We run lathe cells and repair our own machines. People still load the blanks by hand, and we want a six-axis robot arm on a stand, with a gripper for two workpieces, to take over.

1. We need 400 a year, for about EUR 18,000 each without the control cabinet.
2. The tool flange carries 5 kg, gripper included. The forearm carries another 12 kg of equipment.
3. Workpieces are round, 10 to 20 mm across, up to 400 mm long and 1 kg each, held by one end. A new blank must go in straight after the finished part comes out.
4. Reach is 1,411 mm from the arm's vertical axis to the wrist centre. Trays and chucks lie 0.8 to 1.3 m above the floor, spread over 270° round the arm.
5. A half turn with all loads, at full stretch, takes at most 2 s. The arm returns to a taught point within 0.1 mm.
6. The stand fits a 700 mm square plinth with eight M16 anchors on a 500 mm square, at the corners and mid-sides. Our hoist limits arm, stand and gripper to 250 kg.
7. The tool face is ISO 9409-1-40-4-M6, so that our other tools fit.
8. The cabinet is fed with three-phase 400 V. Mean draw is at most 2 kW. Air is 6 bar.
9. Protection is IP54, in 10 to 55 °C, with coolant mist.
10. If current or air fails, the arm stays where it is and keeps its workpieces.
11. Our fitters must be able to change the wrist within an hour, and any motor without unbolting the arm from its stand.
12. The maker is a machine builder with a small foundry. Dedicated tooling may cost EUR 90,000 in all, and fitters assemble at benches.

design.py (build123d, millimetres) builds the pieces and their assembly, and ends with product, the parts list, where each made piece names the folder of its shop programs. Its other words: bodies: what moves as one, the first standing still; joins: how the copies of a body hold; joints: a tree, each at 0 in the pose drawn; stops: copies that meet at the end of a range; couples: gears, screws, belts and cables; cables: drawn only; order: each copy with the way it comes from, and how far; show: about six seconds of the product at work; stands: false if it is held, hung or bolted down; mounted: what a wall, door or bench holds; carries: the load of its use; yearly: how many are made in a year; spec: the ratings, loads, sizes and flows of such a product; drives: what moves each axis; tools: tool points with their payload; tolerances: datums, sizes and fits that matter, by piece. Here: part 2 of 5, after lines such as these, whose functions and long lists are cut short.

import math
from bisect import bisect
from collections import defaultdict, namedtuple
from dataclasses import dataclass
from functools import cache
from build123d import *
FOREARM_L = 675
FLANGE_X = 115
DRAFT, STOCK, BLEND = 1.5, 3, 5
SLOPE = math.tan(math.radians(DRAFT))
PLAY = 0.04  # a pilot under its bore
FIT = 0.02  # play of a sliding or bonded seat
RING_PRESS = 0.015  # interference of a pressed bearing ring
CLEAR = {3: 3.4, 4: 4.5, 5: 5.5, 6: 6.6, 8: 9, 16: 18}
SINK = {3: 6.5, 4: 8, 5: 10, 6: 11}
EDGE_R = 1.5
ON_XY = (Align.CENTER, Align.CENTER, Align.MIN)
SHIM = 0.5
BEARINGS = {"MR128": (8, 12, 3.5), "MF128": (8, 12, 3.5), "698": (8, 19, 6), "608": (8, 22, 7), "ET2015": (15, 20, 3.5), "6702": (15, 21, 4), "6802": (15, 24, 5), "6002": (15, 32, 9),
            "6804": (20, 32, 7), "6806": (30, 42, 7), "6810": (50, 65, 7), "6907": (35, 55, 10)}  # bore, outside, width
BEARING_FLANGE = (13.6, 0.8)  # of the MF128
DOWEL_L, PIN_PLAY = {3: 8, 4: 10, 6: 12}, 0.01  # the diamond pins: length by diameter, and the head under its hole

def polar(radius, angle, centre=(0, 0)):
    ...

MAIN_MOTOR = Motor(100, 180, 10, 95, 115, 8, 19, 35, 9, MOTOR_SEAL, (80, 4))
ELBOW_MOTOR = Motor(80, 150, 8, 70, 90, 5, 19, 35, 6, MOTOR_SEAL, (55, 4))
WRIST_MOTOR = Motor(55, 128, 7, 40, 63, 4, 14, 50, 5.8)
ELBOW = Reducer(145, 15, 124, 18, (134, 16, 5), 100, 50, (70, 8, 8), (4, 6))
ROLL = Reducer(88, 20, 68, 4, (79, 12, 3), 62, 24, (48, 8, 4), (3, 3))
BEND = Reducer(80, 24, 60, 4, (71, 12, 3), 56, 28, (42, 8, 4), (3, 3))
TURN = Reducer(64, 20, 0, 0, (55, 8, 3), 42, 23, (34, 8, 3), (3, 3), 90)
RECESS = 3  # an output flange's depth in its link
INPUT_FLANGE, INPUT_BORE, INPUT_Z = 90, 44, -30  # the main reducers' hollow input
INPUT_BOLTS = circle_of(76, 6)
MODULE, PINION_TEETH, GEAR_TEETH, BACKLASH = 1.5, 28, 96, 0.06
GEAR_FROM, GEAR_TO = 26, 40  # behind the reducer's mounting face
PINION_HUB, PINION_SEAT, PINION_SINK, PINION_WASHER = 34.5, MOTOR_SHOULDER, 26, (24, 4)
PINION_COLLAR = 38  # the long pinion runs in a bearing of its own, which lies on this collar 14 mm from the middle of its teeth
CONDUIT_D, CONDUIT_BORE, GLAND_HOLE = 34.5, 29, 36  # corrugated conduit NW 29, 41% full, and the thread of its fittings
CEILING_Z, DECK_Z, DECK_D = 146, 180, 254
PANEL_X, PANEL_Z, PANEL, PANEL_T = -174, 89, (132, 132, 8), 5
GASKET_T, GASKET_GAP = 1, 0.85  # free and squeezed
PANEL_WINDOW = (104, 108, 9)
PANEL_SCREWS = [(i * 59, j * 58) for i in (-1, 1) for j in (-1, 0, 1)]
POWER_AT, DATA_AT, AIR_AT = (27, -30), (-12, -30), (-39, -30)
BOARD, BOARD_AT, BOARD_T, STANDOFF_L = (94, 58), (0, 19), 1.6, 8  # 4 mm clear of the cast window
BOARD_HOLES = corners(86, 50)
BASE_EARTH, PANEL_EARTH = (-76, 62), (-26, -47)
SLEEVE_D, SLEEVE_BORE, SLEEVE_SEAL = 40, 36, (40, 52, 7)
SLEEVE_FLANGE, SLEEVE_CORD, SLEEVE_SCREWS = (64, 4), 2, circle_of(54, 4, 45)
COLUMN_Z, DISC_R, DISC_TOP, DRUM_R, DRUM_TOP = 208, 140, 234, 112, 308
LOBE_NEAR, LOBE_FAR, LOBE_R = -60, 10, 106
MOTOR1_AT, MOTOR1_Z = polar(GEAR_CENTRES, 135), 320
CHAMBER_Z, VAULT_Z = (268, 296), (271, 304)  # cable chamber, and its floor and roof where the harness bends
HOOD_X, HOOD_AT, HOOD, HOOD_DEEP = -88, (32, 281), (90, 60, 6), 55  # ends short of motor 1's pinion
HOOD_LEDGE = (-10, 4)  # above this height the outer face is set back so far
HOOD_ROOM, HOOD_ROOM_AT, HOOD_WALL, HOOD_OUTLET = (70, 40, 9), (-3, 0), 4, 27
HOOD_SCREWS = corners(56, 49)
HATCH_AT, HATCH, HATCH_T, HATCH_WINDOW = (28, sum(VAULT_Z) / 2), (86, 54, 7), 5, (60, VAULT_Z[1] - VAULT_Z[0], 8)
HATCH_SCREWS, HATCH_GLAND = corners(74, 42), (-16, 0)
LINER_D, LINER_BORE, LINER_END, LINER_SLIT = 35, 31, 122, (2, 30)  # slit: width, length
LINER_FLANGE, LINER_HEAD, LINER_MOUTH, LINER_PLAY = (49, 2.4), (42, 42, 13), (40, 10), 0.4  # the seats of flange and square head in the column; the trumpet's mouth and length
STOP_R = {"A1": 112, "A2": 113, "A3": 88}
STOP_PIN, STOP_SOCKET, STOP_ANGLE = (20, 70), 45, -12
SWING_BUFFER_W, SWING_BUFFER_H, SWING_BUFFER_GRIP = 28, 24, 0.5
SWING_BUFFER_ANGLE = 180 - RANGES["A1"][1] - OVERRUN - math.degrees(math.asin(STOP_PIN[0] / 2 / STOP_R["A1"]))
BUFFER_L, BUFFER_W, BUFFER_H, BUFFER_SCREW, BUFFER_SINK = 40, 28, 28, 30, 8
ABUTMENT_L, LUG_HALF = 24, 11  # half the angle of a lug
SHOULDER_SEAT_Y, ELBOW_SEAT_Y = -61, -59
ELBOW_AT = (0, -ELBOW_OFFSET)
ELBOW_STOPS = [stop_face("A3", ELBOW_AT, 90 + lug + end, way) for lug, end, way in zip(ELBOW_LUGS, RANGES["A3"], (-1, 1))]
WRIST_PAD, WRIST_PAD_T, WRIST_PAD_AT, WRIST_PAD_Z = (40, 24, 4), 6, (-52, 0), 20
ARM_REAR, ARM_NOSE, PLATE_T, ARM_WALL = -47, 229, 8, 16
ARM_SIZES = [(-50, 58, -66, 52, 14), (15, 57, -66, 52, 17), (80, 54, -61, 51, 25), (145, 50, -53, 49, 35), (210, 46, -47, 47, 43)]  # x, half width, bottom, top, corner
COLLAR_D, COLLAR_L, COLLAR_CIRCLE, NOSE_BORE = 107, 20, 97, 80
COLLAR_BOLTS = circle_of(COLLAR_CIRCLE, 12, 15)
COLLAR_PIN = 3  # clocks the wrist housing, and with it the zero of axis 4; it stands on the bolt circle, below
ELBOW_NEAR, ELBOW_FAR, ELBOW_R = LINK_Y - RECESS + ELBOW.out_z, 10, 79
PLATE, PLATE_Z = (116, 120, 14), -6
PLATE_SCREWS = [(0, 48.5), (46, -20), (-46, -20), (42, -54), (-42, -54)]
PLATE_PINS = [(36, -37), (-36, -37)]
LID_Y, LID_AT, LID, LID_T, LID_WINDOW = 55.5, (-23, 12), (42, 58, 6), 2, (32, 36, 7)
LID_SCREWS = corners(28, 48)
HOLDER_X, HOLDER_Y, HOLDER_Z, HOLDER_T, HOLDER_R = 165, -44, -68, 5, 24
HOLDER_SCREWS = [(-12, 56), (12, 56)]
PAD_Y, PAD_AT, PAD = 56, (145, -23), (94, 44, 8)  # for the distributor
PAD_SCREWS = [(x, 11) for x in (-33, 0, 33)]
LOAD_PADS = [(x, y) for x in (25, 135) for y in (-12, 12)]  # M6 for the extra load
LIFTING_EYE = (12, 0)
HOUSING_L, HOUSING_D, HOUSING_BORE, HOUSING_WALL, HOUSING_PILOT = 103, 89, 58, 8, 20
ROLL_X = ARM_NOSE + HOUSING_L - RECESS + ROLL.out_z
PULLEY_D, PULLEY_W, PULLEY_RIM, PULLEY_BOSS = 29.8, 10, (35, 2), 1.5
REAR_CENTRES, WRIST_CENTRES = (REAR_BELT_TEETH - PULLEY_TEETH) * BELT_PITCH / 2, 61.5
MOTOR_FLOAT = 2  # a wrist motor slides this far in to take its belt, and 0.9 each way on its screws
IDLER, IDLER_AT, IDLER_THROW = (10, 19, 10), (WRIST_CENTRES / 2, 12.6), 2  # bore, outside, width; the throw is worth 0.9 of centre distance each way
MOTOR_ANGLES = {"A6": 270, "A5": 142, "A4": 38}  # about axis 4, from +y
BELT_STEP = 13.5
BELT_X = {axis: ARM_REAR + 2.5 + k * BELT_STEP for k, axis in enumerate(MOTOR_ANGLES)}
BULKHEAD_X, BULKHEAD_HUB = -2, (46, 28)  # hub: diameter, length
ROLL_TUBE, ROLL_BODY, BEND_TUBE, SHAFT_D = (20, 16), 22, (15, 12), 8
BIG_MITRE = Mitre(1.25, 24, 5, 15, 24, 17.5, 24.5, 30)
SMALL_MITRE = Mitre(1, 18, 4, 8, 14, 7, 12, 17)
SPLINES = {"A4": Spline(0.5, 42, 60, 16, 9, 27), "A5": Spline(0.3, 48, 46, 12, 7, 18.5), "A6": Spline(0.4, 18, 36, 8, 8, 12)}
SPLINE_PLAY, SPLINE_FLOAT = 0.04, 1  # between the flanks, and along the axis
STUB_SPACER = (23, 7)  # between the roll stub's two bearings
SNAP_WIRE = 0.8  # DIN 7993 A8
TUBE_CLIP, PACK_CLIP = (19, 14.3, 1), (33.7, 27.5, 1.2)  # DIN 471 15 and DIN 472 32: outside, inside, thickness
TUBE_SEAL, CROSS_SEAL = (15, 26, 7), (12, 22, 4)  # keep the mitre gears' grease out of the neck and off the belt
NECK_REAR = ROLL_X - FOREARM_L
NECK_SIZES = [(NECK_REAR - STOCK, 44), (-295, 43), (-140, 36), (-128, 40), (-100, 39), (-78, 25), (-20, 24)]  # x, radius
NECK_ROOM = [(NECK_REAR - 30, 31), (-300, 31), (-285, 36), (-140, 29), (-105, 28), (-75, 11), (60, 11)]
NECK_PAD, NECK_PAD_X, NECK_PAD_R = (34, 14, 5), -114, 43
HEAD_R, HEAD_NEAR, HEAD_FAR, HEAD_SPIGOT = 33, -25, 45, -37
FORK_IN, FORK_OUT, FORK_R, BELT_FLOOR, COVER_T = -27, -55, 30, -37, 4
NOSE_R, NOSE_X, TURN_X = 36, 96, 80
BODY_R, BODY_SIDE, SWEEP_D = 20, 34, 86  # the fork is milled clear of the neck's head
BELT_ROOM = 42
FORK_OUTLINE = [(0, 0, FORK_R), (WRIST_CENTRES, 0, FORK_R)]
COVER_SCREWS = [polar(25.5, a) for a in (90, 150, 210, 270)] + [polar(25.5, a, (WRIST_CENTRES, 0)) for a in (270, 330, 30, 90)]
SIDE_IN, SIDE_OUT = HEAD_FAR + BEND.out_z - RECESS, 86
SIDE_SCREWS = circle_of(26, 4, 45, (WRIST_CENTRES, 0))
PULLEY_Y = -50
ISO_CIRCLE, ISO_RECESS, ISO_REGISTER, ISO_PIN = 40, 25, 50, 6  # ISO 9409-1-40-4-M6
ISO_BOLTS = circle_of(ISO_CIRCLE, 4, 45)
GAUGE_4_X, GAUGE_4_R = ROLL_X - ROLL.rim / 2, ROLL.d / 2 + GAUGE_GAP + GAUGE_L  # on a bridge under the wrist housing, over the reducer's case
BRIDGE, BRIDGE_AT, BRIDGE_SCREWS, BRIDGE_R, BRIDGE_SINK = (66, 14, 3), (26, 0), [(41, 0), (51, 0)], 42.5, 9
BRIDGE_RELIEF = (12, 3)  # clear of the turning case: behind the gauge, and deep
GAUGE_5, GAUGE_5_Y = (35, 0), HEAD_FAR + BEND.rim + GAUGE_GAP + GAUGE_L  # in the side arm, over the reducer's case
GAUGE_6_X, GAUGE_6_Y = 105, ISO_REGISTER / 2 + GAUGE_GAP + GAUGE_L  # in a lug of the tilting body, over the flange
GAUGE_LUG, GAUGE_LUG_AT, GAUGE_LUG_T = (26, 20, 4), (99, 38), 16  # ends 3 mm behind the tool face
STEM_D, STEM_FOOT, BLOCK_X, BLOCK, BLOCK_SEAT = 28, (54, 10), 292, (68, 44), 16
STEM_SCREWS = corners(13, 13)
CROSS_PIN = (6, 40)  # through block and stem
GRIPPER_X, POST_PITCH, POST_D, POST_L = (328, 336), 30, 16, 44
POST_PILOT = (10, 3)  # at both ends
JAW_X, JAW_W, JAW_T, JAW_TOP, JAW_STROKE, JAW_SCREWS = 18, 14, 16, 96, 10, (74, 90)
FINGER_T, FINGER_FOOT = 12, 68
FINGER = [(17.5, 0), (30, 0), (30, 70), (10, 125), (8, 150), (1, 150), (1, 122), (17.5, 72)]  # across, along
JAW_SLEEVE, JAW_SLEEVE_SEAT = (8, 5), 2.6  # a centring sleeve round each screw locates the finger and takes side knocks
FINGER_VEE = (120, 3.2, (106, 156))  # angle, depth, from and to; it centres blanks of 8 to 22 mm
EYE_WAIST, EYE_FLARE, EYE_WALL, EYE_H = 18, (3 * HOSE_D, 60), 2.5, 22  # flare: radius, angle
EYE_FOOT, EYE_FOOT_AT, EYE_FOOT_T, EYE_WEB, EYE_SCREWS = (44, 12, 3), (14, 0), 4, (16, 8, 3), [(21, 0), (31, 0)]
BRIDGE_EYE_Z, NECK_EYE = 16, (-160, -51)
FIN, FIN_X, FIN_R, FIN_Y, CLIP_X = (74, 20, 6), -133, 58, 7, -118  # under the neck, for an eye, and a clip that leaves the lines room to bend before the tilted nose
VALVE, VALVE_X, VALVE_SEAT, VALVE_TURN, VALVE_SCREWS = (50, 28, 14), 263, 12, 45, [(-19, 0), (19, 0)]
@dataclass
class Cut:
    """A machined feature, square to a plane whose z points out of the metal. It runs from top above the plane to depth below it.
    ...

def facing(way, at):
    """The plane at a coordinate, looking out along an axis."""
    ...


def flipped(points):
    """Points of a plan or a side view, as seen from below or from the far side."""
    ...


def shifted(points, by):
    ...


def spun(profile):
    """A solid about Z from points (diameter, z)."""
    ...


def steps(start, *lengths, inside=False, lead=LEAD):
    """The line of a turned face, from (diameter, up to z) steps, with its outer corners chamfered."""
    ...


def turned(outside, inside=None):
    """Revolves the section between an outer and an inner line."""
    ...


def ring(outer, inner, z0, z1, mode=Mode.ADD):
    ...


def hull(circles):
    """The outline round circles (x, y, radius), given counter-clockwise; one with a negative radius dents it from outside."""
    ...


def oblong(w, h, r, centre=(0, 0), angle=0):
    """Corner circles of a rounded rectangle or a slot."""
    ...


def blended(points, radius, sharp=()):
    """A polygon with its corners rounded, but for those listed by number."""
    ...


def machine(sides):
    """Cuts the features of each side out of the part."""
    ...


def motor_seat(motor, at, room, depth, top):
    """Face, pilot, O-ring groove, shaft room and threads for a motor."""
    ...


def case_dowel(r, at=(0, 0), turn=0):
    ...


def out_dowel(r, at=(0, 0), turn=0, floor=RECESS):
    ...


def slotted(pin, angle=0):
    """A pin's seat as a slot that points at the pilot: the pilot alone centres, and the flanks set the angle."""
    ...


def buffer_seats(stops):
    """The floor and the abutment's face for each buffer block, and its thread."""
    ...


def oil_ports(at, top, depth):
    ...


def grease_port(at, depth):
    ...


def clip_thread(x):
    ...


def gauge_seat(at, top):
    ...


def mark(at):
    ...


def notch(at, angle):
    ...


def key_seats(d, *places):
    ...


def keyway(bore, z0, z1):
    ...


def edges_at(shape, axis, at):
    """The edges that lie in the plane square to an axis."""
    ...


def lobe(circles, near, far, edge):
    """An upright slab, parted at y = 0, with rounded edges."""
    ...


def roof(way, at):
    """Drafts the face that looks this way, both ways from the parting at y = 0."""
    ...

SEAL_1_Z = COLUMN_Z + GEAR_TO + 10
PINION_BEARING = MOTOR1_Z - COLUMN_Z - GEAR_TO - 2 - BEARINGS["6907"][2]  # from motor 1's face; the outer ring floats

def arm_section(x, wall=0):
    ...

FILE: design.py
@cache
def arm_form():
    with BuildPart() as form:
        add(Solid.make_loft([arm_section(x) for x in range(ARM_SIZES[0][0], ARM_SIZES[-1][0] + 1, 26)]))
        collar = ARM_NOSE - COLLAR_L
        add(Rot(Y=90) * spun([(0, collar - 16), (84, collar - 16), (COLLAR_D, collar), (COLLAR_D, ARM_NOSE + 2 * STOCK), (0, ARM_NOSE + 2 * STOCK)]))
        fillet(form.edges().filter_by(GeomType.BSPLINE).filter_by_position(Axis.X, collar - 15, collar - 1), BLEND)
        roof("-X", ARM_REAR - STOCK + 0.1)
        roof("+X", ARM_NOSE + STOCK + 1)
        add(lobe([(*ELBOW_AT, ELBOW_R), (83, -90, 15), (92, -42, 15), (-20, -42, 15)], ELBOW_NEAR - STOCK, ELBOW_FAR + STOCK, 5))
        for at, angle in ELBOW_STOPS:  # the abutments, each with a boss for its buffer's screw
            far, near = (oblong(ABUTMENT_L + 6, BUFFER_W + 4, 7, polar(BUFFER_L + ABUTMENT_L / 2 - 1, angle, at), angle)[k:k + 2] for k in (0, 2))
            add(lobe([*far, (*polar(BUFFER_SCREW + 1, angle, at), 10), *near], ELBOW_SEAT_Y - BUFFER_H, 4, 2))
        with Locations(facing("-Y", ELBOW_NEAR)):
            add(Pos(*ELBOW_AT) * spun([(0, -35), (ELBOW.spigot - 30, -35), (ELBOW.spigot - 26, 4 * STOCK), (0, 4 * STOCK)]), mode=Mode.SUBTRACT)
        extrude(facing("+Y", 0) * hull(oblong(*PAD, flipped([PAD_AT])[0])), PAD_Y + STOCK, taper=DRAFT)
    return form.part


BELT_CHAMBER = [(*polar(REAR_CENTRES, a), 20.5) for a in sorted(MOTOR_ANGLES.values())]


@cache
def arm_room():
    with BuildPart() as room:
        extrude(Plane.YZ.offset(ARM_REAR - 30) * hull(BELT_CHAMBER), BULKHEAD_X - ARM_REAR + 30)
        add(Solid.make_loft([arm_section(x, ARM_WALL) for x in range(BULKHEAD_X + 12, 191, 30)]))
        add(Rot(Y=90) * spun([(0, BULKHEAD_X + 1), (BULKHEAD_HUB[0] + 4, BULKHEAD_X + 1), *((d, BULKHEAD_X + BULKHEAD_HUB[1]) for d in (BULKHEAD_HUB[0], 0))]), mode=Mode.SUBTRACT)
        add(Rot(Y=90) * spun([(0, BULKHEAD_X - 5), (24, BULKHEAD_X - 5), (24, 186), (NOSE_BORE - 8, 186), (NOSE_BORE - 8, ARM_NOSE + 35), (0, ARM_NOSE + 36)]))
        add(Pos(*LIFTING_EYE) * spun([(0, 15), (22, 15), (24, 50), (0, 50)]), mode=Mode.SUBTRACT)
    return room.part


OIL_3 = [polar(52, a, ELBOW_AT) for a in (0, 270)]  # filler and drain
STUB_BEARINGS = [BULKHEAD_X + 1 + k * (BEARINGS["6804"][2] + STUB_SPACER[1]) for k in (0, 1)]
ROLL_SEAT = 2 * BEARINGS["6804"][2] + STUB_SPACER[1]  # the stubs float 0.5 between its floor and the motor plate
ARM_SIDES = [
    (facing("-Y", ELBOW_NEAR), [Cut("pocket", ELBOW.d + 4, 0, [ELBOW_AT], 3 * STOCK, 90), Cut("seat", ELBOW.spigot, ELBOW.spigot_l + 1, [ELBOW_AT], 0, 90),
                                Cut("pocket", ELBOW.spigot - 8, 38, [ELBOW_AT], -ELBOW.spigot_l - 1), Cut("thread", 5, 12, ELBOW.case_holes(ELBOW_AT)),
                                slotted(case_dowel(ELBOW, ELBOW_AT))]),
    (facing("-Y", ELBOW_SEAT_Y), buffer_seats(ELBOW_STOPS)),
    (facing("-Y", HOLDER_Y), [Cut("pocket", (52, 70, 9), 0, [(HOLDER_X, HOLDER_Z + 33)], 7), Cut("thread", 4, 6.5, shifted(HOLDER_SCREWS, (HOLDER_X, HOLDER_Z)))]),
    (facing("+Y", ELBOW_FAR), [*motor_seat(ELBOW_MOTOR, flipped([ELBOW_AT])[0], 40, 24, STOCK), *oil_ports(flipped(OIL_3), STOCK, 24)]),
    (facing("+Y", PAD_Y), [Cut("pocket", (PAD[0] + 4, PAD[1] + 4, 11), 0, flipped([PAD_AT]), STOCK), Cut("thread", 5, 13, flipped(shifted(PAD_SCREWS, PAD_AT)))]),
    (facing("-X", ARM_REAR), [Cut("pocket", (PLATE[0] + 6, PLATE[1] + 4, 14), 0, [(0, PLATE_Z)], 16), Cut("thread", 4, 10, PLATE_SCREWS), Cut("pin", 4, 7, PLATE_PINS)]),
    (facing("-X", BULKHEAD_X + 1), [Cut("pocket", 38, 0, top=1), Cut("seat", BEARINGS["6804"][1] + FIT, ROLL_SEAT), Cut("pocket", SPLINES["A4"].bell + 2, BULKHEAD_HUB[1] + 1, top=-ROLL_SEAT)]),
    (facing("+X", ARM_NOSE), [Cut("face", COLLAR_D + 4, 0, top=2 * STOCK), Cut("seat", NOSE_BORE, HOUSING_PILOT + 1, clear=60), Cut("thread", 4, 10, COLLAR_BOLTS),
                              Cut("pin", COLLAR_PIN, DOWEL_L[COLLAR_PIN] / 2 + 0.5, [(0, -COLLAR_CIRCLE / 2)])]),
    (facing("+Y", LID_Y), [Cut("pocket", (LID[0] + 1, LID[1] + 1, LID[2] + 0.5), 0, flipped([LID_AT]), STOCK), Cut("pocket", LID_WINDOW, 21, flipped([LID_AT])),
                           Cut("thread", 3, 7, flipped(shifted(LID_SCREWS, LID_AT)))]),
    (facing("+Z", 48), [Cut("sink", 14, 0, LOAD_PADS, 4), Cut("thread", 6, 10, LOAD_PADS), Cut("pocket", 32, 0, [LIFTING_EYE], 6), Cut("thread", 12, 22, [LIFTING_EYE])]),
]


def make_forearm_housing():
    with BuildPart() as arm:
        add(arm_form())
        add(arm_room(), mode=Mode.SUBTRACT)
        machine(ARM_SIDES)
    return arm.part


def barrel(sizes, radius, plane, axis):
    """A body of revolution through (along, radius) with blended shoulders and drafted ends."""
    (a, ra), (b, rb) = sizes[0], sizes[-1]
    a, b, last, high = a - ra * SLOPE, b + rb * SLOPE, len(sizes) + 1, 50
    with BuildPart(mode=Mode.PRIVATE) as solid:
        revolve(plane * blended([(a - 1, 0), (a - 1, ra), *sizes[1:-1], (b + 1, rb), (b + 1, 0)], radius, (0, 1, last - 1, last)), axis)
        ends = [(a, 0, 0), (a + high * SLOPE, 0, -high), (b - high * SLOPE, 0, -high), (b, 0, 0), (b - high * SLOPE, 0, high), (a + high * SLOPE, 0, high)]
        extrude(plane * Face(Wire.make_polygon(ends)), high, both=True, mode=Mode.INTERSECT)
    add(solid.part)


def cast_pad(circles, below, above):
    """A pad with rounded edges, parted at z = 0."""
    add(Rot(X=-90) * lobe(circles, -above, below, 2))


ABOUT_Y = Plane(origin=(0, 0, 0), x_dir=(0, 1, 0), z_dir=(0, 0, 1))


@cache
def neck_form():
    with BuildPart() as form:
        barrel(NECK_SIZES, 20, Plane.XY, Axis.X)
        barrel([(HEAD_SPIGOT - 2, 18), (HEAD_NEAR - 2, 19), (HEAD_NEAR - 1, HEAD_R - 1), (20, HEAD_R + 1), (29, BEND.d / 2), (HEAD_FAR + 2, BEND.d / 2)], 4, ABOUT_Y, Axis.Y)
        fillet(form.edges(Select.NEW), BLEND)
        length, width, corner = NECK_PAD
        cast_pad(oblong(length + 2, width + 2, corner + 1, (NECK_PAD_X, 0)), 10, NECK_PAD_R)
        for way in (1, -1):
            cast_pad(oblong(length, 2 * width, corner, (NECK_PAD_X, way * (NECK_PAD_R - width))), width / 2, width / 2)
        cast_pad(oblong(*FIN, (FIN_X, 0)), FIN_R, 10)
    return form.part


@cache
def neck_room():
    with BuildPart() as room:
        barrel(NECK_ROOM, 15, Plane.XY, Axis.X)
    return room.part


def cross_seat(face, at):
    """The seat of a cross shaft's two 608 bearings and its seal, and the DIN 472 groove between them."""
    back, (_, outer, width) = SMALL_MITRE.back, BEARINGS["608"]
    groove = -face - back - 2 * width
    return [Cut("seat", outer, -face - back, [at]), Cut("pocket", 20, -face - 4, [at], face + back), Cut("groove", 23, groove, [at], 1.1 - groove, outer)]


PACK_FROM = BIG_MITRE.back + TUBE_CLIP[2]
PACK_SEAT = PACK_FROM + 2 * BEARINGS["6002"][2]
PACK_SEAL = PACK_SEAT + 3
CAP_X, CAP_BORE = 28, 32.03  # the bearings slide as far as their seat
NECK_GREASE, BODY_GREASE = ((0, 12), HEAD_R + 1), ((72, 0), NOSE_R)  # filler above and outlet below: place, height
NECK_SIDES = [
    (facing("+Y", HEAD_FAR), [Cut("pocket", BEND.d + 6, 0, top=STOCK + 1), Cut("seat", BEND.spigot, BEND.spigot_l + 1),
                              Cut("pocket", 36, HEAD_FAR - 4, top=-BEND.spigot_l - 1), Cut("thread", 3, 9, BEND.case_holes()), slotted(case_dowel(BEND))]),
    (facing("+X", CAP_X), [Cut("pocket", 36, 0, top=6, clear=20), Cut("seat", BEARINGS["6002"][1] - RING_PRESS, CAP_X + PACK_SEAT, clear=20),
                           Cut("bore", CAP_BORE, CAP_X + PACK_FROM), Cut("groove", PACK_CLIP[0], CAP_X + PACK_FROM, top=PACK_CLIP[2] + 0.1 - CAP_X - PACK_FROM, clear=BEARINGS["6002"][1]),
                           Cut("pocket", TUBE_SEAL[1] + 2, CAP_X + PACK_SEAL, top=-CAP_X - PACK_SEAT)]),
    (facing("+X", -PACK_SEAL), [Cut("seat", *TUBE_SEAL[1:], clear=20)]),
    (facing("-Y", HEAD_SPIGOT), [Cut("pocket", 44, 0, top=STOCK), Cut("pocket", 2 * HEAD_R + 6, HEAD_NEAR - HEAD_SPIGOT - 1, boss=BEARINGS["6806"][0] + RING_PRESS),
                                 Cut("pocket", 2 * HEAD_R + 6, HEAD_NEAR - HEAD_SPIGOT, top=HEAD_SPIGOT - HEAD_NEAR + 1, boss=33), *cross_seat(HEAD_SPIGOT, (0, 0))]),
    (facing("-X", NECK_REAR), [Cut("face", ROLL.d + 2, 0, top=STOCK + 2), Cut("seat", ROLL.spigot, ROLL.spigot_l + 1, clear=50), Cut("thread", 3, 9, ROLL.case_holes()),
                               slotted(case_dowel(ROLL, turn=90), 90)]),
    *[side for way, sign in (("+Z", 1), ("-Z", -1)) for side in (
        (facing(way, sign * WRIST_PAD_Z), [Cut("pocket", (WRIST_PAD[0] + 2, 56, 6), 0, [WRIST_PAD_AT], 8)]),
        (facing(way, sign * NECK_GREASE[1]), grease_port((NECK_GREASE[0][0], sign * NECK_GREASE[0][1]), 18)))],
    (facing("+Z", NECK_PAD_R), [clip_thread(NECK_PAD_X)]),
    (facing("-Z", -FIN_R), [clip_thread(CLIP_X)]),
    (facing("+Y", FIN_Y), [Cut("pocket", (EYE_FOOT[0] + 20, EYE_FOOT[1] + 12, 7), 0, flipped(shifted([(EYE_FOOT_AT[0] - 6, -5)], NECK_EYE)), STOCK),
                           Cut("thread", 4, 10, flipped(shifted(EYE_SCREWS, NECK_EYE)))]),
    (facing("+Z", 44), [mark((NECK_REAR + 5, 0))]),
    (facing("+Z", HEAD_R - 1), [mark((0, HEAD_NEAR + 7))]),
]


def make_wrist_neck():
    with BuildPart() as neck:
        add(neck_form())
        add(neck_room(), mode=Mode.SUBTRACT)
        machine(NECK_SIDES)
    return neck.part


@cache
def body_form():
    with BuildPart() as form:
        barrel([(47, 10), (56, 23), (66, 32), (76, NOSE_R), (NOSE_X + 2, NOSE_R)], 12, Plane.XY, Axis.X)
        barrel([(FORK_IN - 8, BODY_R), (0, BODY_R + 0.5), (BODY_SIDE + 2, BODY_R)], 50, Plane((WRIST_CENTRES, 0, 0), (0, 1, 0), (0, 0, 1)), Axis((WRIST_CENTRES, 0, 0), (0, 1, 0)))
        with BuildPart() as fork:
            extrude(Plane.XZ.offset(-FORK_IN - 1) * hull(FORK_OUTLINE), FORK_IN - FORK_OUT + STOCK + 2)
            lean = FORK_R * SLOPE
            sides = [(FORK_IN, 0), (FORK_IN - lean, FORK_R + 1), (FORK_OUT - STOCK + lean, FORK_R + 1), (FORK_OUT - STOCK, 0)]
            extrude(Plane.YZ * Face(Wire.make_polygon(sides + flipped(sides[2:0:-1]))), 100, both=True, mode=Mode.INTERSECT)
        cast_pad(oblong(*GAUGE_LUG, GAUGE_LUG_AT), GAUGE_LUG_T / 2, GAUGE_LUG_T / 2)
    return form.part


FORK_SEAT = HEAD_NEAR - 1 - BEARINGS["6806"][2]
IDLER_SCREW, IDLER_ROOM = polar(IDLER_THROW, 0, IDLER_AT), IDLER[1] + 2 * IDLER_THROW + 2
BODY_SIDES = [
    (facing("-Y", FORK_OUT), [Cut("face", (WRIST_CENTRES + 62, 62, 1), 0, [(WRIST_CENTRES / 2, 0)], STOCK),
                              Cut("pocket", (WRIST_CENTRES + BELT_ROOM, BELT_ROOM, BELT_ROOM / 2), BELT_FLOOR - FORK_OUT, [(WRIST_CENTRES / 2, 0)]),
                              Cut("pocket", IDLER_ROOM, BELT_FLOOR - FORK_OUT, [IDLER_SCREW]), Cut("thread", 3, 7, COVER_SCREWS)]),
    (facing("-Y", BELT_FLOOR), [Cut("pocket", 38, 11), *cross_seat(BELT_FLOOR, (WRIST_CENTRES, 0)), Cut("thread", 4, 11, [IDLER_SCREW])]),
    (facing("+Y", BODY_SIDE), [Cut("pocket", 2 * BODY_R + 6, 0, [(WRIST_CENTRES, 0)], STOCK), Cut("thread", 4, 10, SIDE_SCREWS), Cut("pin", 8, 10, [(WRIST_CENTRES, 0)])]),
    (facing("+Y", FORK_IN - 1), [Cut("pocket", SWEEP_D, 0, top=BODY_SIDE - FORK_IN + 1, clear=44), Cut("seat", BEARINGS["6806"][1], FORK_IN - FORK_SEAT - 0.5, clear=36)]),
    (facing("+Y", GAUGE_6_Y), [Cut("sink", 20, 0, [(GAUGE_6_X, 0)], STOCK), Cut("thread", 8, 11, [(GAUGE_6_X, 0)])]),
    (facing("+X", NOSE_X), [Cut("pocket", 2 * NOSE_R + 3, 0, top=21), Cut("seat", TURN.d, NOSE_X - TURN_X)]),
    (facing("+X", TURN_X), [Cut("pocket", 24, TURN_X - WRIST_CENTRES + 4), case_dowel(TURN, turn=90)]),
]
BODY_DRILLED = [(facing("+X", TURN_X), [Cut("thread", 3, 7, TURN.case_holes())]),
                (facing("+Z", FORK_R), [mark((0, FORK_IN - 5))]), (facing("+Z", NOSE_R), [mark((NOSE_X - 4, 0))]),
                *((facing(way, sign * BODY_GREASE[1]), grease_port(BODY_GREASE[0], 26)) for way, sign in (("+Z", 1), ("-Z", -1)))]


def make_tilting_body():
    with BuildPart() as body:
        add(body_form())
        machine(BODY_SIDES + BODY_DRILLED)
    return body.part


@cache
def side_form():
    """Parted at its inner face."""
    with BuildPart() as form:
        extrude(facing("+Y", SIDE_IN - 2) * hull([(0, 0, BEND.d / 2), (WRIST_CENTRES, 0, BODY_R + 1)]), SIDE_OUT - SIDE_IN + 2, taper=DRAFT)
        fillet(edges_at(form, "Y", SIDE_OUT), 6)
        with Locations(Plane.XZ.offset(2 - SIDE_IN)):
            add(Pos(WRIST_CENTRES, 0) * spun([(0, -1), (2 * BODY_R + 1, -1), (2 * BODY_R - 1, SIDE_IN - BODY_SIDE), (0, SIDE_IN - BODY_SIDE)]))
        slope = [(20, SIDE_OUT + 1), (48, SIDE_OUT - 1), (86, SIDE_IN - 1), (100, SIDE_IN - 1), (100, SIDE_OUT + 1)]  # ends at the parting
        extrude(blended(slope, 45, (0, 2, 3, 4)), 50, both=True, mode=Mode.SUBTRACT)
        with Locations(facing("+Y", GAUGE_5_Y)):
            add(Pos(*GAUGE_5) * spun([(0, -10), (17, -10), (16, 2), (0, 2)]))
    return form.part


SIDE_HEADS = BODY_SIDE + 12

SIDE_SIDES = [
    (facing("-Y", BODY_SIDE), [Cut("face", 2 * BODY_R + 2, 0, [(WRIST_CENTRES, 0)], STOCK), Cut("hole", CLEAR[4], 14, SIDE_SCREWS), Cut("pin", 8, 11, [(WRIST_CENTRES, 0)])]),
    (facing("-Y", SIDE_IN), [Cut("pocket", SWEEP_D, 0, top=SIDE_IN - BODY_SIDE), Cut("seat", BEND.out_d, RECESS), Cut("hole", CLEAR[4], 17, BEND.out_holes(), -RECESS), out_dowel(BEND)]),
    (facing("+Y", SIDE_OUT), [Cut("sink", SINK[4], 5, BEND.out_holes()), Cut("sink", SINK[4], SIDE_OUT - SIDE_HEADS, SIDE_SCREWS), clip_thread(0)]),
    (facing("+Y", GAUGE_5_Y), gauge_seat([GAUGE_5], 2)),
]


def make_side_arm():
    with BuildPart() as side:
        add(side_form())
        machine(SIDE_SIDES)
    return side.part


# ================================================================ turned pieces
# Each has an outer and most an inner line of (diameter, z)
def involute_half(module, teeth, radius, backlash):
    """Half the angle of a 20 degree tooth at a radius."""
    pitch, alpha = module * teeth / 2, math.radians(20)
    at = math.acos(min(1, pitch * math.cos(alpha) / radius))
    return math.degrees((math.pi * module / 2 - backlash) / (2 * pitch) + math.tan(alpha) - alpha - math.tan(at) + at)


def hobbed(teeth, z0, z1, module=MODULE, backlash=BACKLASH):
    """Cuts the tooth gaps of a spur gear or a spline."""
    pitch = module * teeth / 2
    root = pitch - 1.25 * module
    foot = max(pitch * math.cos(math.radians(20)), pitch - module)
    flank = [polar(r, involute_half(module, teeth, r, backlash) - 180 / teeth) for r in (foot, pitch, pitch + 1.05 * module)]
    with BuildSketch(Plane.XY.offset(z0), mode=Mode.PRIVATE) as gap:
        with BuildLine():
            ThreePointArc(flank)
            Polyline(flank[2], (pitch + 2 * module, 0), *flipped(flank[2:]))
            ThreePointArc(flipped(flank))
            Polyline(flank[0], (root, flank[0][1] / 2), (root, -flank[0][1] / 2), *flipped(flank[:1]))
        make_face()
    extrude([Rot(Z=360 * (k + 0.5) / teeth) * gap.sketch.face() for k in range(teeth)], z1 - z0, dir=(0, 0, 1), mode=Mode.SUBTRACT)


GEAR_W = GEAR_TO - GEAR_FROM
GEAR_LINES = (steps(0, (MODULE * (GEAR_TEETH + 2), GEAR_W), (54, GEAR_W + 1), (BEARINGS["6810"][0] + RING_PRESS, GEAR_W + 8)),
              steps(0, (INPUT_FLANGE, -INPUT_Z - GEAR_FROM), (INPUT_BORE, GEAR_W + 8), inside=True))
GEAR_SINK = 5.5
GEAR_SIDES = [(facing("+Z", GEAR_W), [Cut("hole", CLEAR[5], GEAR_W, INPUT_BOLTS), Cut("sink", SINK[5], GEAR_SINK, INPUT_BOLTS)])]


def make_centre_gear():
    with BuildPart() as gear:
        turned(*GEAR_LINES)
        machine(GEAR_SIDES)
        hobbed(GEAR_TEETH, 0, GEAR_W)
    return gear.part


PINION_W, PINION_STEP = GEAR_W + 2, MAIN_MOTOR.shaft_l + 1
PINION_ENDS = {"long": MOTOR1_Z - COLUMN_Z - GEAR_FROM + 1, "short": LOBE_FAR - LOBE_NEAR - GEAR_FROM + 1}  # from the motor's face


def pinion_lines(end):
    bore, _, width = BEARINGS["6907"]
    hub = [(PINION_HUB, PINION_BEARING - 1), (bore + RING_PRESS, PINION_BEARING + width), (PINION_COLLAR, end - PINION_W)] if end > PINION_BEARING else [(PINION_HUB, end - PINION_W)]
    return (steps(PINION_SEAT, *hub, (MODULE * (PINION_TEETH + 2), end)),
            steps(PINION_SEAT, (MAIN_MOTOR.shaft, PINION_STEP), (PINION_SINK, end), inside=True))


def pinion(end):
    with BuildPart() as gear:
        turned(*pinion_lines(end))
        keyway(MAIN_MOTOR.shaft, 0, PINION_STEP)
        hobbed(PINION_TEETH, end - PINION_W, end)
    return gear.part


def make_long_pinion():
    return pinion(PINION_ENDS["long"])


def make_short_pinion():
    return pinion(PINION_ENDS["short"])


SLEEVE_L = SEAL_1_Z + SLEEVE_SEAL[2] - 0.5 - (CEILING_Z + 2)
SLEEVE_LINES = (steps(-SLEEVE_FLANGE[1], (SLEEVE_FLANGE[0], 0), (SLEEVE_D - FIT, SLEEVE_L)), steps(-SLEEVE_FLANGE[1], (SLEEVE_BORE, SLEEVE_L), inside=True))
SLEEVE_SIDES = [(facing("-Z", -SLEEVE_FLANGE[1]), [Cut("hole", CLEAR[4], SLEEVE_FLANGE[1] + 0.5, SLEEVE_SCREWS)])]


def make_cable_sleeve():
    with BuildPart() as sleeve:
        turned(*SLEEVE_LINES)
        machine(SLEEVE_SIDES)
    return sleeve.part


HOUSING_FLANGE, HOUSING_FLOOR = 8, HOUSING_L - RECESS - HOUSING_WALL
HOUSING_LINES = (steps(-HOUSING_PILOT, (NOSE_BORE - PLAY, 0), (COLLAR_D, HOUSING_FLANGE), (HOUSING_D, HOUSING_L)),
                 steps(-HOUSING_PILOT, (HOUSING_BORE, HOUSING_FLOOR), (34, HOUSING_L - RECESS), (ROLL.out_d, HOUSING_L), inside=True))
HOUSING_SIDES = [(facing("-Z", 0), [Cut("hole", CLEAR[4], HOUSING_FLANGE + 0.5, COLLAR_BOLTS), Cut("pin", COLLAR_PIN, DOWEL_L[COLLAR_PIN] / 2 + 0.2, [(-COLLAR_CIRCLE / 2, 0)])]),
                 (facing("+Z", HOUSING_L - RECESS), [Cut("hole", CLEAR[4], HOUSING_WALL + 0.5, ROLL.out_holes()), out_dowel(ROLL, floor=0)]),
                 (facing("+X", HOUSING_D / 2), [mark((0, HOUSING_L - 5))])]
HOUSING_SLOT = [(facing("-X", -BRIDGE_R), [Cut("pocket", (BRIDGE[1], BRIDGE[0] + 6, 5.5), 0, [(0, GAUGE_4_X - ARM_NOSE - BRIDGE_AT[0])], HOUSING_D / 2 - BRIDGE_R),
                                           Cut("thread", 4, 8.5, [(0, GAUGE_4_X - ARM_NOSE - x) for x, _ in BRIDGE_SCREWS])])]


def make_wrist_housing():
    with BuildPart() as housing:
        turned(*HOUSING_LINES)
        machine(HOUSING_SIDES + HOUSING_SLOT)
    return housing.part


SPACER_D = 24
SPACER_LINES = (steps(0, (SPACER_D, BELT_STEP)), steps(0, (WRIST_MOTOR.shaft + 0.1, BELT_STEP), inside=True))


def make_pulley_spacer():
    with BuildPart() as spacer:
        turned(*SPACER_LINES)
        keyway(WRIST_MOTOR.shaft, 0, BELT_STEP)
    return spacer.part


IDLER_FOOT = BELT_FLOOR - PULLEY_Y - IDLER[2]
IDLER_H = IDLER_FOOT + IDLER[2]
IDLER_LINES = (steps(0, (12, IDLER_FOOT), (IDLER[0] + RING_PRESS, IDLER_H), lead=0.25),)
IDLER_SIDES = [(facing("+Z", IDLER_H), [Cut("hole", 4.2, IDLER_H + 0.5, [(IDLER_THROW, 0)]), Cut("hole", 2, 5, [(-3, 0)])])]  # the screw, and a pin that turns the eccentric


def make_idler_eccentric():
    with BuildPart() as eccentric:
        turned(*IDLER_LINES)
        machine(IDLER_SIDES)
    return eccentric.part


def across(spline, modules):
    """The diameter that lies so many modules outside a spline's pitch circle."""
    return round(spline.module * (spline.teeth + 2 * modules), 3)


def spline_span(spline):
    return spline.tip, spline.tip + spline.length + SPLINE_FLOAT


def socket_span(spline):
    return spline.tip - SPLINE_FLOAT, spline.tip + spline.length


def run_out(spline):
    """The neck behind the teeth: diameter, from, to."""
    end = spline_span(spline)[1]
    return across(spline, -1.3), end, end + spline.relief


def splined(spline):
    ring(across(spline, 2), *run_out(spline), Mode.SUBTRACT)
    hobbed(spline.teeth, *spline_span(spline), spline.module, SPLINE_PLAY)


def socket_section(spline):
    """The corners of the broach."""
    flank = [(r, involute_half(spline.module, spline.teeth, r, 0)) for r in (across(spline, h) / 2 for h in (-1.1, -0.5, 0, 0.6, 1.2))]
    return [polar(r, 360 * k / spline.teeth + way * half) for k in range(spline.teeth) for way in (-1, 1) for r, half in flank[::-way]]


def socketed(spline):
    start, end = socket_span(spline)
    extrude(Pos(0, 0, start) * Face(Wire.make_polygon(socket_section(spline))), end - start, dir=(0, 0, 1), mode=Mode.SUBTRACT)


def snap_groove(z):
    return SHAFT_D - SNAP_WIRE, z - 0.45, z + 0.45


# The three coaxial shafts and their stubs have z along axis 4, from above axis 3.
WAVE_SEAT, WAVE_KEY, WAVE_END = 28, 42, 50
PULLEY_L = PULLEY_W + PULLEY_RIM[1]
ROLL_SPLINE, BEND_SPLINE, TURN_SPLINE = SPLINES.values()
ROLL_SPAN = (ROLL_SPLINE.tip, ROLL_X - WAVE_SEAT - 0.5)
ROLL_LINES = (steps(ROLL_SPAN[0], (ROLL_BODY, ROLL_X - WAVE_END), (ROLL_TUBE[0] - FIT, ROLL_SPAN[1])), [(ROLL_TUBE[1], z) for z in ROLL_SPAN])
ROLL_SIDES = key_seats(ROLL_TUBE[0], ROLL_X - WAVE_KEY)
BEND_SPAN = (BEND_SPLINE.tip, FOREARM_L - SMALL_MITRE.back - BEARING_FLANGE[1])
BEND_LINES = (steps(BEND_SPAN[0], (BEND_TUBE[0] - FIT, BEND_SPAN[1])), steps(BEND_SPAN[0], (BEND_TUBE[1] + FIT, BEND_SPAN[1]), inside=True, lead=0.25))
BEND_SIDES = key_seats(BEND_TUBE[0], FOREARM_L - BIG_MITRE.key)
TUBE_CLIPS = [FOREARM_L - PACK_FROM, FOREARM_L - PACK_SEAT - TUBE_CLIP[2]]  # before and behind the two bearings; the mitre gear's shim lies on the first
BEND_GROOVES = [(TUBE_CLIP[1], z - 0.05, z + TUBE_CLIP[2] + 0.05) for z in TUBE_CLIPS]
TURN_SNAPS = [FOREARM_L - SMALL_MITRE.back - BEARINGS["MF128"][2] - SNAP_WIRE / 2, FOREARM_L - 6.3]  # behind the bearing, and before the mitre gear
TURN_LINES = (steps(TURN_SPLINE.tip, (SHAFT_D - FIT, FOREARM_L - 4.5)),)
TURN_SIDES = key_seats(SHAFT_D, FOREARM_L - SMALL_MITRE.key)

STUB_ENDS = {"A4": BELT_X["A4"] + BEARINGS["6702"][2] + 0.5, "A5": BELT_X["A6"] + PULLEY_L + SHIM + BEARING_FLANGE[1], "A6": BELT_X["A6"] - PULLEY_BOSS - SHIM - BEARINGS["698"][2]}
PULLEY_KEYS = {"A4": STUB_ENDS["A4"] + 6, "A5": BELT_X["A5"] + 6, "A6": BELT_X["A6"] + 6}
BELL_X = STUB_BEARINGS[1] + BEARINGS["6804"][2]  # the roll stub's shoulder; the other two sockets nest in its own
BELL_FLOORS = {"A4": BELL_X + 3, "A5": BELL_X + 9, "A6": BELL_X + 13}
BEND_SHOULDER, STUB_HEAD = BELL_FLOORS["A4"] + BEARINGS["ET2015"][2], BELL_FLOORS["A5"] + BEARING_FLANGE[1]
STUB_SEAT = ROLL_TUBE[0] + 0.01  # k5, for the 6804 bearings
ROLL_STUB_LINES = (steps(STUB_ENDS["A4"], (ROLL_TUBE[0] - FIT, STUB_BEARINGS[0]), (STUB_SEAT, BELL_X), (STUB_SPACER[0], BELL_X + 1),
                         (ROLL_SPLINE.bell, socket_span(ROLL_SPLINE)[1]), lead=0.3),
                   steps(STUB_ENDS["A4"], (ROLL_TUBE[1], BELL_FLOORS["A4"]), (across(ROLL_SPLINE, -1) + FIT, socket_span(ROLL_SPLINE)[1]), inside=True))
BEND_STUB_LINES = (steps(STUB_ENDS["A5"], (BEND_TUBE[0] - FIT, BEND_SHOULDER), (17, BEND_SHOULDER + 1),
                         (BEND_SPLINE.bell, socket_span(BEND_SPLINE)[1]), lead=0.3),
                   steps(STUB_ENDS["A5"], (BEND_TUBE[1] + FIT, BELL_FLOORS["A5"]), (across(BEND_SPLINE, -1), socket_span(BEND_SPLINE)[1]), inside=True, lead=0.3))
TURN_STUB_LINES = (steps(STUB_ENDS["A6"], (SHAFT_D - FIT, STUB_HEAD), (10, STUB_HEAD + 1), (TURN_SPLINE.bell, socket_span(TURN_SPLINE)[1]), lead=0.3),)
TURN_SOCKET = Cut("hole", across(TURN_SPLINE, -1), socket_span(TURN_SPLINE)[1] - BELL_FLOORS["A6"])
STUB_SIDES = {axis: key_seats(d, PULLEY_KEYS[axis]) for axis, d in zip(SPLINES, (ROLL_TUBE[0], BEND_TUBE[0], SHAFT_D))}

CROSS_COLLAR = (SMALL_MITRE.back + 2 * BEARINGS["608"][2], -PULLEY_Y - PULLEY_L)
CROSS_KEY, CROSS_SNAP = CROSS_COLLAR[1] + 7, CROSS_COLLAR[1] + PULLEY_L + PULLEY_BOSS + 0.5
CROSS_SEAT = SHAFT_D + 0.005  # k5, for the 608 bearings
CROSS_LINES = (steps(SMALL_MITRE.shaft_from, (SHAFT_D - FIT, SMALL_MITRE.back), (CROSS_SEAT, CROSS_COLLAR[0]), (CROSS_SEAL[0], CROSS_COLLAR[1]), (SHAFT_D - FIT, CROSS_SNAP + 2)),)
CROSS_SIDES = key_seats(SHAFT_D, SMALL_MITRE.key, CROSS_KEY)
CROSS_GROOVE = snap_groove(CROSS_SNAP)


def make_roll_tube():
    with BuildPart() as tube:
        turned(*ROLL_LINES)
        machine(ROLL_SIDES)
        splined(ROLL_SPLINE)
    return tube.part


def make_bend_tube():
    with BuildPart() as tube:
        turned(*BEND_LINES)
        machine(BEND_SIDES)
        for groove in BEND_GROOVES:
            ring(BEND_TUBE[0], *groove, Mode.SUBTRACT)
        splined(BEND_SPLINE)
    return tube.part


def make_centre_shaft():
    with BuildPart() as shaft:
        turned(*TURN_LINES)
        machine(TURN_SIDES)
        for z in TURN_SNAPS:
            ring(SHAFT_D, *snap_groove(z), Mode.SUBTRACT)
        splined(TURN_SPLINE)
    return shaft.part


def make_roll_stub():
    with BuildPart() as stub:
        turned(*ROLL_STUB_LINES)
        machine(STUB_SIDES["A4"])
        socketed(ROLL_SPLINE)
    return stub.part


def make_bend_stub():
    with BuildPart() as stub:
        turned(*BEND_STUB_LINES)
        machine(STUB_SIDES["A5"])
        socketed(BEND_SPLINE)
    return stub.part


def make_centre_stub():
    with BuildPart() as stub:
        turned(*TURN_STUB_LINES)
        machine(STUB_SIDES["A6"] + [(facing("+Z", socket_span(TURN_SPLINE)[1]), [TURN_SOCKET])])
        socketed(TURN_SPLINE)
    return stub.part


def make_cross_shaft():
    with BuildPart() as shaft:
        turned(*CROSS_LINES)
        machine(CROSS_SIDES)
        ring(SHAFT_D, *CROSS_GROOVE, Mode.SUBTRACT)
    return shaft.part


FLANGE_T, FLANGE_SINK = FLANGE_X - TURN_X - TURN.out_z, 7
ISO_PIN_AT = [(ISO_CIRCLE / 2, 0)]
FLANGE_LINES = (steps(-FLANGE_T - 2, (ISO_REGISTER, 0)), steps(-FLANGE_T - 2, (TURN.out_d, -FLANGE_T), (16, -6), (ISO_RECESS, 0), inside=True))
FLANGE_SIDES = [(facing("+Z", 0), [Cut("hole", CLEAR[3], FLANGE_T + 0.5, TURN.out_holes()), Cut("sink", 6, FLANGE_SINK, TURN.out_holes()),
                                   Cut("thread", 6, FLANGE_T + 3, ISO_BOLTS), Cut("pin", ISO_PIN, 6, ISO_PIN_AT), Cut("pin", TURN.pins[1], FLANGE_T + 0.5, TURN.out_pin())]),
                (facing("-Y", -ISO_REGISTER / 2), [notch((0, GAUGE_6_X - FLANGE_X), 90)])]
FLANGE_MARK = [(facing("+X", ISO_REGISTER / 2), [mark((0, -11))])]


def make_tool_flange():
    with BuildPart() as flange:
        turned(*FLANGE_LINES)
        machine(FLANGE_SIDES + FLANGE_MARK)
    return flange.part


STEM_L = BLOCK_X + BLOCK_SEAT - FLANGE_X
STEM_LINES = (steps(-4, (ISO_RECESS - PLAY, 0), STEM_FOOT, (STEM_D - PLAY, STEM_L)),)
STEM_SIDES = [(facing("-Z", 0), [Cut("hole", CLEAR[6], STEM_FOOT[1] + 0.5, ISO_BOLTS), Cut("hole", ISO_PIN + 0.1, 7, ISO_PIN_AT)]),
              (facing("+Z", STEM_L), [Cut("thread", 4, 10, STEM_SCREWS)]),
              (facing("+X", STEM_D / 2), [Cut("pin", CROSS_PIN[0], STEM_D + 0.5, [(0, STEM_L - BLOCK_SEAT / 2)])])]
VALVE_Z = VALVE_X - FLANGE_X
VALVE_FLAT = [(facing("-X", -VALVE_SEAT), [Cut("pocket", (VALVE[1], VALVE[0] + 2, 5), 0, [(0, VALVE_Z)], STEM_D / 2 - VALVE_SEAT),
                                           Cut("thread", 4, 13, [(0, VALVE_Z + x) for x, _ in VALVE_SCREWS])])]  # before it is turned by VALVE_TURN
POST_ENDS = (0.5 - POST_PILOT[1], POST_L + POST_PILOT[1] - 0.5)
POST_LINES = (steps(POST_ENDS[0], (POST_PILOT[0] - FIT, 0), (POST_D, POST_L), (POST_PILOT[0] - FIT, POST_ENDS[1]), lead=0.3), [(CLEAR[5], z) for z in POST_ENDS])


def make_tool_stem():
    with BuildPart() as stem:
        turned(*STEM_LINES)
        machine(STEM_SIDES + [(Plane(Rot(Z=VALVE_TURN) * plane.location), cuts) for plane, cuts in VALVE_FLAT])
    return stem.part


def make_gripper_post():
    with BuildPart() as post:
        turned(*POST_LINES)
    return post.part


# ================================================================ milled pieces
HOOD_SINK = HOOD_LEDGE[1] + 10
HOOD_SIDES = [(facing("-Z", 0), [Cut("pocket", HOOD_ROOM, HOOD_DEEP - HOOD_LEDGE[1] - HOOD_WALL, [HOOD_ROOM_AT]), Cut("hole", CLEAR[4], HOOD_DEEP, HOOD_SCREWS)]),
              (facing("+Z", HOOD_DEEP), [Cut("pocket", (HOOD[0] + 20, HOOD[1], 10), HOOD_LEDGE[1], [(0, HOOD_LEDGE[0] + HOOD[1] / 2)]), Cut("sink", SINK[4], HOOD_SINK, HOOD_SCREWS)]),
              (facing("+X", HOOD[0] / 2), [Cut("thread", GLAND_HOLE, 20, [(0, HOOD_OUTLET)])])]


def make_cable_hood():
    with BuildPart() as hood:
        extrude(hull(oblong(*HOOD)), HOOD_DEEP)
        fillet(edges_at(hood, "Z", HOOD_DEEP), EDGE_R)
        machine(HOOD_SIDES)
    return hood.part


WRIST_MOTORS_AT = {axis: polar(REAR_CENTRES, angle) for axis, angle in MOTOR_ANGLES.items()}
PLATE_SINK = 4.5
MOTOR_SCREWS = {axis: [p for p in WRIST_MOTOR.holes(at) if math.hypot(*p) > 15] for axis, at in WRIST_MOTORS_AT.items()}  # none over the bearing
PLATE_SIDES = [(facing("+Z", PLATE_T), [Cut("seat", BEARINGS["698"][1] + FIT, BEARINGS["698"][2]),
                                        Cut("pocket", WRIST_MOTOR.pilot + 2 * MOTOR_FLOAT, PLATE_T + 0.5, list(WRIST_MOTORS_AT.values())),
                                        Cut("thread", 4, PLATE_T + 2, sum(MOTOR_SCREWS.values(), [])),
                                        Cut("hole", CLEAR[4], PLATE_T + 0.5, PLATE_SCREWS), Cut("pin", 4 + PLAY, 4, PLATE_PINS)]),
               (facing("-Z", 0), [Cut("sink", SINK[4], PLATE_SINK, flipped(PLATE_SCREWS))])]


def make_motor_plate():
    with BuildPart() as plate:
        extrude(hull(oblong(*PLATE, (0, PLATE_Z))), PLATE_T)
        machine(PLATE_SIDES)
    return plate.part


COVER_SIDES = [(facing("+Z", COVER_T), [Cut("hole", CLEAR[3], COVER_T + 0.5, COVER_SCREWS)])]


def make_belt_cover():
    with BuildPart() as cover:
        extrude(hull(FORK_OUTLINE), COVER_T)
        fillet(edges_at(cover, "Z", COVER_T), EDGE_R)
        machine(COVER_SIDES)
    return cover.part


POSTS_AT = [[(0, x - BLOCK_X + way * POST_PITCH / 2) for way in (-1, 1)] for x in GRIPPER_X]
BLOCK_MIDDLE = (BLOCK[0] + BLOCK_SEAT) / 2
BLOCK_SIDES = [(facing("+Z", BLOCK[0]), [Cut("hole", CLEAR[4], BLOCK[0] - BLOCK_MIDDLE, STEM_SCREWS)]),
               (facing("-Z", 0), [Cut("seat", STEM_D, BLOCK_SEAT), Cut("hole", CLEAR[4], BLOCK_MIDDLE + 1, STEM_SCREWS, -BLOCK_SEAT)]),
               *[(facing(way, -BLOCK[1] / 2), [Cut("seat", *POST_PILOT, at), Cut("hole", CLEAR[5], BLOCK[1] + 0.5, at)]) for way, at in zip(("-X", "-Y"), POSTS_AT)],
               (facing("-X", -BLOCK[1] / 2), [Cut("pin", CROSS_PIN[0], BLOCK[1] + 0.5, [(0, BLOCK_SEAT / 2)])])]


def make_gripper_block():
    with BuildPart() as block:
        extrude(hull(oblong(BLOCK[1], BLOCK[1], 4)), BLOCK[0])
        machine(BLOCK_SIDES)
    return block.part


BRIDGE_H = GAUGE_4_R - BRIDGE_R
BRIDGE_OUTLINE = oblong(BRIDGE[0], BRIDGE[1] - FIT, BRIDGE[2], BRIDGE_AT)
BRIDGE_SIDES = [(facing("+Z", BRIDGE_H), [Cut("thread", 8, BRIDGE_H + 1), Cut("hole", CLEAR[4], BRIDGE_H + 0.5, BRIDGE_SCREWS), Cut("sink", SINK[4], BRIDGE_SINK, BRIDGE_SCREWS)]),
                (facing("-Z", 0), [Cut("pocket", (2 * BRIDGE_RELIEF[0], BRIDGE[1] + 12, 5), BRIDGE_RELIEF[1])]),
                (facing("+Y", BRIDGE[1] / 2), [Cut("thread", 4, 10, flipped(shifted(EYE_SCREWS, (0, BRIDGE_EYE_Z))))])]


def make_gauge_bridge():
    with BuildPart() as bridge:
        extrude(hull(BRIDGE_OUTLINE), BRIDGE_H)
        machine(BRIDGE_SIDES)
    return bridge.part


SWING_BUFFER_SIDES = [(facing("+Z", SWING_BUFFER_H), [Cut("pocket", STOP_PIN[0] - SWING_BUFFER_GRIP, SWING_BUFFER_H + 0.5, [(STOP_R["A1"], 0)])])]


def swing_buffer_outline():
    inner, outer = ([polar(STOP_R["A1"] + side * SWING_BUFFER_W / 2, side * k * SWING_BUFFER_ANGLE) for k in (-1, 0, 1)] for side in (-1, 1))
    with BuildSketch(mode=Mode.PRIVATE) as sector:
        with BuildLine():
            ThreePointArc(outer)
            Line(outer[2], inner[0])
            ThreePointArc(inner)
            Line(inner[2], outer[0])
        make_face()
        fillet(sector.vertices(), 3)
    return sector.sketch.face()


def make_swing_buffer():
    with BuildPart() as buffer:
        extrude(swing_buffer_outline(), SWING_BUFFER_H, dir=(0, 0, 1))
        machine(SWING_BUFFER_SIDES)
    return buffer.part


# ================================================================ printed pieces
LINER_SEAT = SEAL_1_Z + SLEEVE_SEAL[2]


def make_harness_guide():
    with BuildPart() as guide:
        mouth = VAULT_Z[0] + 0.5
        turned(steps(LINER_END, (LINER_D, LINER_SEAT), (LINER_FLANGE[0] - LINER_PLAY, LINER_SEAT + LINER_FLANGE[1] - LINER_PLAY / 2), lead=0.3))
        extrude(Pos(0, 0, LINER_SEAT + 1) * hull(oblong(LINER_HEAD[0] - LINER_PLAY, LINER_HEAD[1] - LINER_PLAY, LINER_HEAD[2])), mouth - LINER_SEAT - 1)
        with BuildSketch(Plane.XZ):
            with BuildLine():
                trumpet = TangentArc((LINER_BORE / 2, mouth - LINER_MOUTH[1]), (LINER_MOUTH[0] / 2, mouth), tangent=(0, 1))
                Polyline(trumpet @ 1, (0, mouth), (0, LINER_END), (LINER_BORE / 2, LINER_END), trumpet @ 0)
            make_face()
        revolve(axis=Axis.Z, mode=Mode.SUBTRACT)
        fillet(min(edges_at(guide, "Z", LINER_END), key=lambda e: e.radius), 1.2)
        with Locations((0, 0, LINER_END)):
            for angle in (0, 60, 120):
                Box(2 * LINER_D, *LINER_SLIT, rotation=(0, 0, angle), align=ON_XY, mode=Mode.SUBTRACT)
    return guide.part


def make_hose_eye():
    """A trumpet at both ends, over which the lines slide and bend at three times their diameter."""
    radius, angle = EYE_FLARE
    with BuildPart() as eye:
        extrude(hull(oblong(*EYE_FOOT, EYE_FOOT_AT)), EYE_FOOT_T)
        extrude(hull(oblong(*EYE_WEB)), EYE_H)
        axis, centre = Axis((0, 0, EYE_H), (1, 0, 0)), (0, EYE_WAIST / 2 + radius)
        middle = [polar(radius - EYE_WALL / 2, 270 + k * angle, centre) for k in (-1, 0, 1)]
        with BuildSketch(Plane.XY.offset(EYE_H)):
            with BuildLine():
                ThreePointArc(middle)
                Polyline(middle[0], (middle[0][0], 0), (middle[2][0], 0), middle[2])
            make_face()
        revolve(axis=axis, mode=Mode.SUBTRACT)
        with BuildSketch(Plane.XY.offset(EYE_H)):
            SlotArc(Edge.make_three_point_arc(*middle), EYE_WALL)
        revolve(axis=axis)
        with Locations(EYE_SCREWS):
            Cylinder(CLEAR[4] / 2, EYE_FOOT_T, align=ON_XY, mode=Mode.SUBTRACT)
    return eye.part


# ================================================================ cut from sheet, plate and tube
def pierced(d, points):
    """Holes through a plate that lies on the XY plane."""
    with Locations(points):
        Cylinder(d / 2, 60, mode=Mode.SUBTRACT)


PANEL_SIDES = [(facing("+Z", PANEL_T), [Cut("thread", size, PANEL_T + 3.5, at) for size, at in
                                        ((32, [POWER_AT]), (20, [DATA_AT]), (10, [AIR_AT]), (4, [PANEL_EARTH]), (3, shifted(BOARD_HOLES, BOARD_AT)))] + [Cut("hole", CLEAR[4], PANEL_T + 0.5, PANEL_SCREWS)])]


def make_connector_plate():
    with BuildPart() as plate:
        extrude(hull(oblong(*PANEL)), PANEL_T)
        machine(PANEL_SIDES)
    return plate.part


def make_connector_gasket():
    with BuildPart() as gasket:
        extrude(hull(oblong(*PANEL)) - hull(oblong(*PANEL_WINDOW)), GASKET_T)
        pierced(CLEAR[4], PANEL_SCREWS)
    return gasket.part


def make_cover_gasket():
    with BuildPart() as gasket:
        extrude(hull(FORK_OUTLINE) - hull([(x, y, BELT_ROOM / 2) for x, y, _ in FORK_OUTLINE]), GASKET_T)
        pierced(CLEAR[3], COVER_SCREWS)
    return gasket.part


def make_hood_gasket():
    with BuildPart() as gasket:
        extrude(hull(oblong(*HOOD)) - hull(oblong(*HOOD_ROOM, HOOD_ROOM_AT)), GASKET_T)
        pierced(CLEAR[4], HOOD_SCREWS)
    return gasket.part


def make_lid_gasket():
    with BuildPart() as gasket:
        extrude(hull(oblong(*LID)) - hull(oblong(*LID_WINDOW)), GASKET_T)
        pierced(CLEAR[3], LID_SCREWS)
    return gasket.part


def make_hatch_gasket():
    with BuildPart() as gasket:
        extrude(hull(oblong(*HATCH)) - hull(oblong(*HATCH_WINDOW)), GASKET_T)
        pierced(CLEAR[4], HATCH_SCREWS)
    return gasket.part


HATCH_SIDES = [(facing("+Z", HATCH_T), [Cut("thread", GLAND_HOLE, HATCH_T + 3.5, [HATCH_GLAND]), Cut("hole", CLEAR[4], HATCH_T + 0.5, HATCH_SCREWS)])]


def make_hatch_cover():
    with BuildPart() as cover:
        extrude(hull(oblong(*HATCH)), HATCH_T)
        machine(HATCH_SIDES)
    return cover.part


def make_belt_lid():
    with BuildPart() as lid:
        extrude(hull(oblong(*LID)), LID_T)
        pierced(CLEAR[3], LID_SCREWS)
    return lid.part


HOLDER_SIDES = [(facing("+Z", HOLDER_T), [Cut("thread", GLAND_HOLE, HOLDER_T + 3.5), Cut("hole", CLEAR[4], HOLDER_T + 0.5, HOLDER_SCREWS)])]


def make_conduit_holder():
    with BuildPart() as holder:
        extrude(hull([(0, 0, HOLDER_R), (16, 60, 5), (-16, 60, 5)]), HOLDER_T)
        machine(HOLDER_SIDES)
    return holder.part


FINGER_SIDES = [(facing("+X", FINGER[1][0]), [Cut("hole", CLEAR[5], FINGER[1][0] - JAW_X + 1, [(z - FINGER_FOOT, FINGER_T / 2) for z in JAW_SCREWS])])]
FINGER_SEAT_L = JAW_TOP - FINGER_FOOT + 2

FINGER_PAD = [(facing("-X", FINGER[5][0]), [Cut("vee", *FINGER_VEE[:2], [(-along, FINGER_T / 2) for along in FINGER_VEE[2][::-1]])]),
              (facing("-X", JAW_X), [Cut("pocket", (FINGER_SEAT_L + 6, FINGER_T + 12, 5), 0, [(3 - FINGER_SEAT_L / 2, FINGER_T / 2)], JAW_X - FINGER[0][0]),
                                     Cut("seat", JAW_SLEEVE[0], JAW_SLEEVE_SEAT, [(FINGER_FOOT - z, FINGER_T / 2) for z in JAW_SCREWS])])]


def finger_outline():
    return blended(FINGER, 8, (0, 1, 4, 5))


def make_finger():
    with BuildPart() as finger:
        extrude(finger_outline(), FINGER_T)
        machine(FINGER_SIDES + FINGER_PAD)
    return finger.part


def make_resolver_board():
    with BuildPart() as board:
        Box(*BOARD, BOARD_T, align=ON_XY)
        pierced(3.2, BOARD_HOLES)
    return board.part
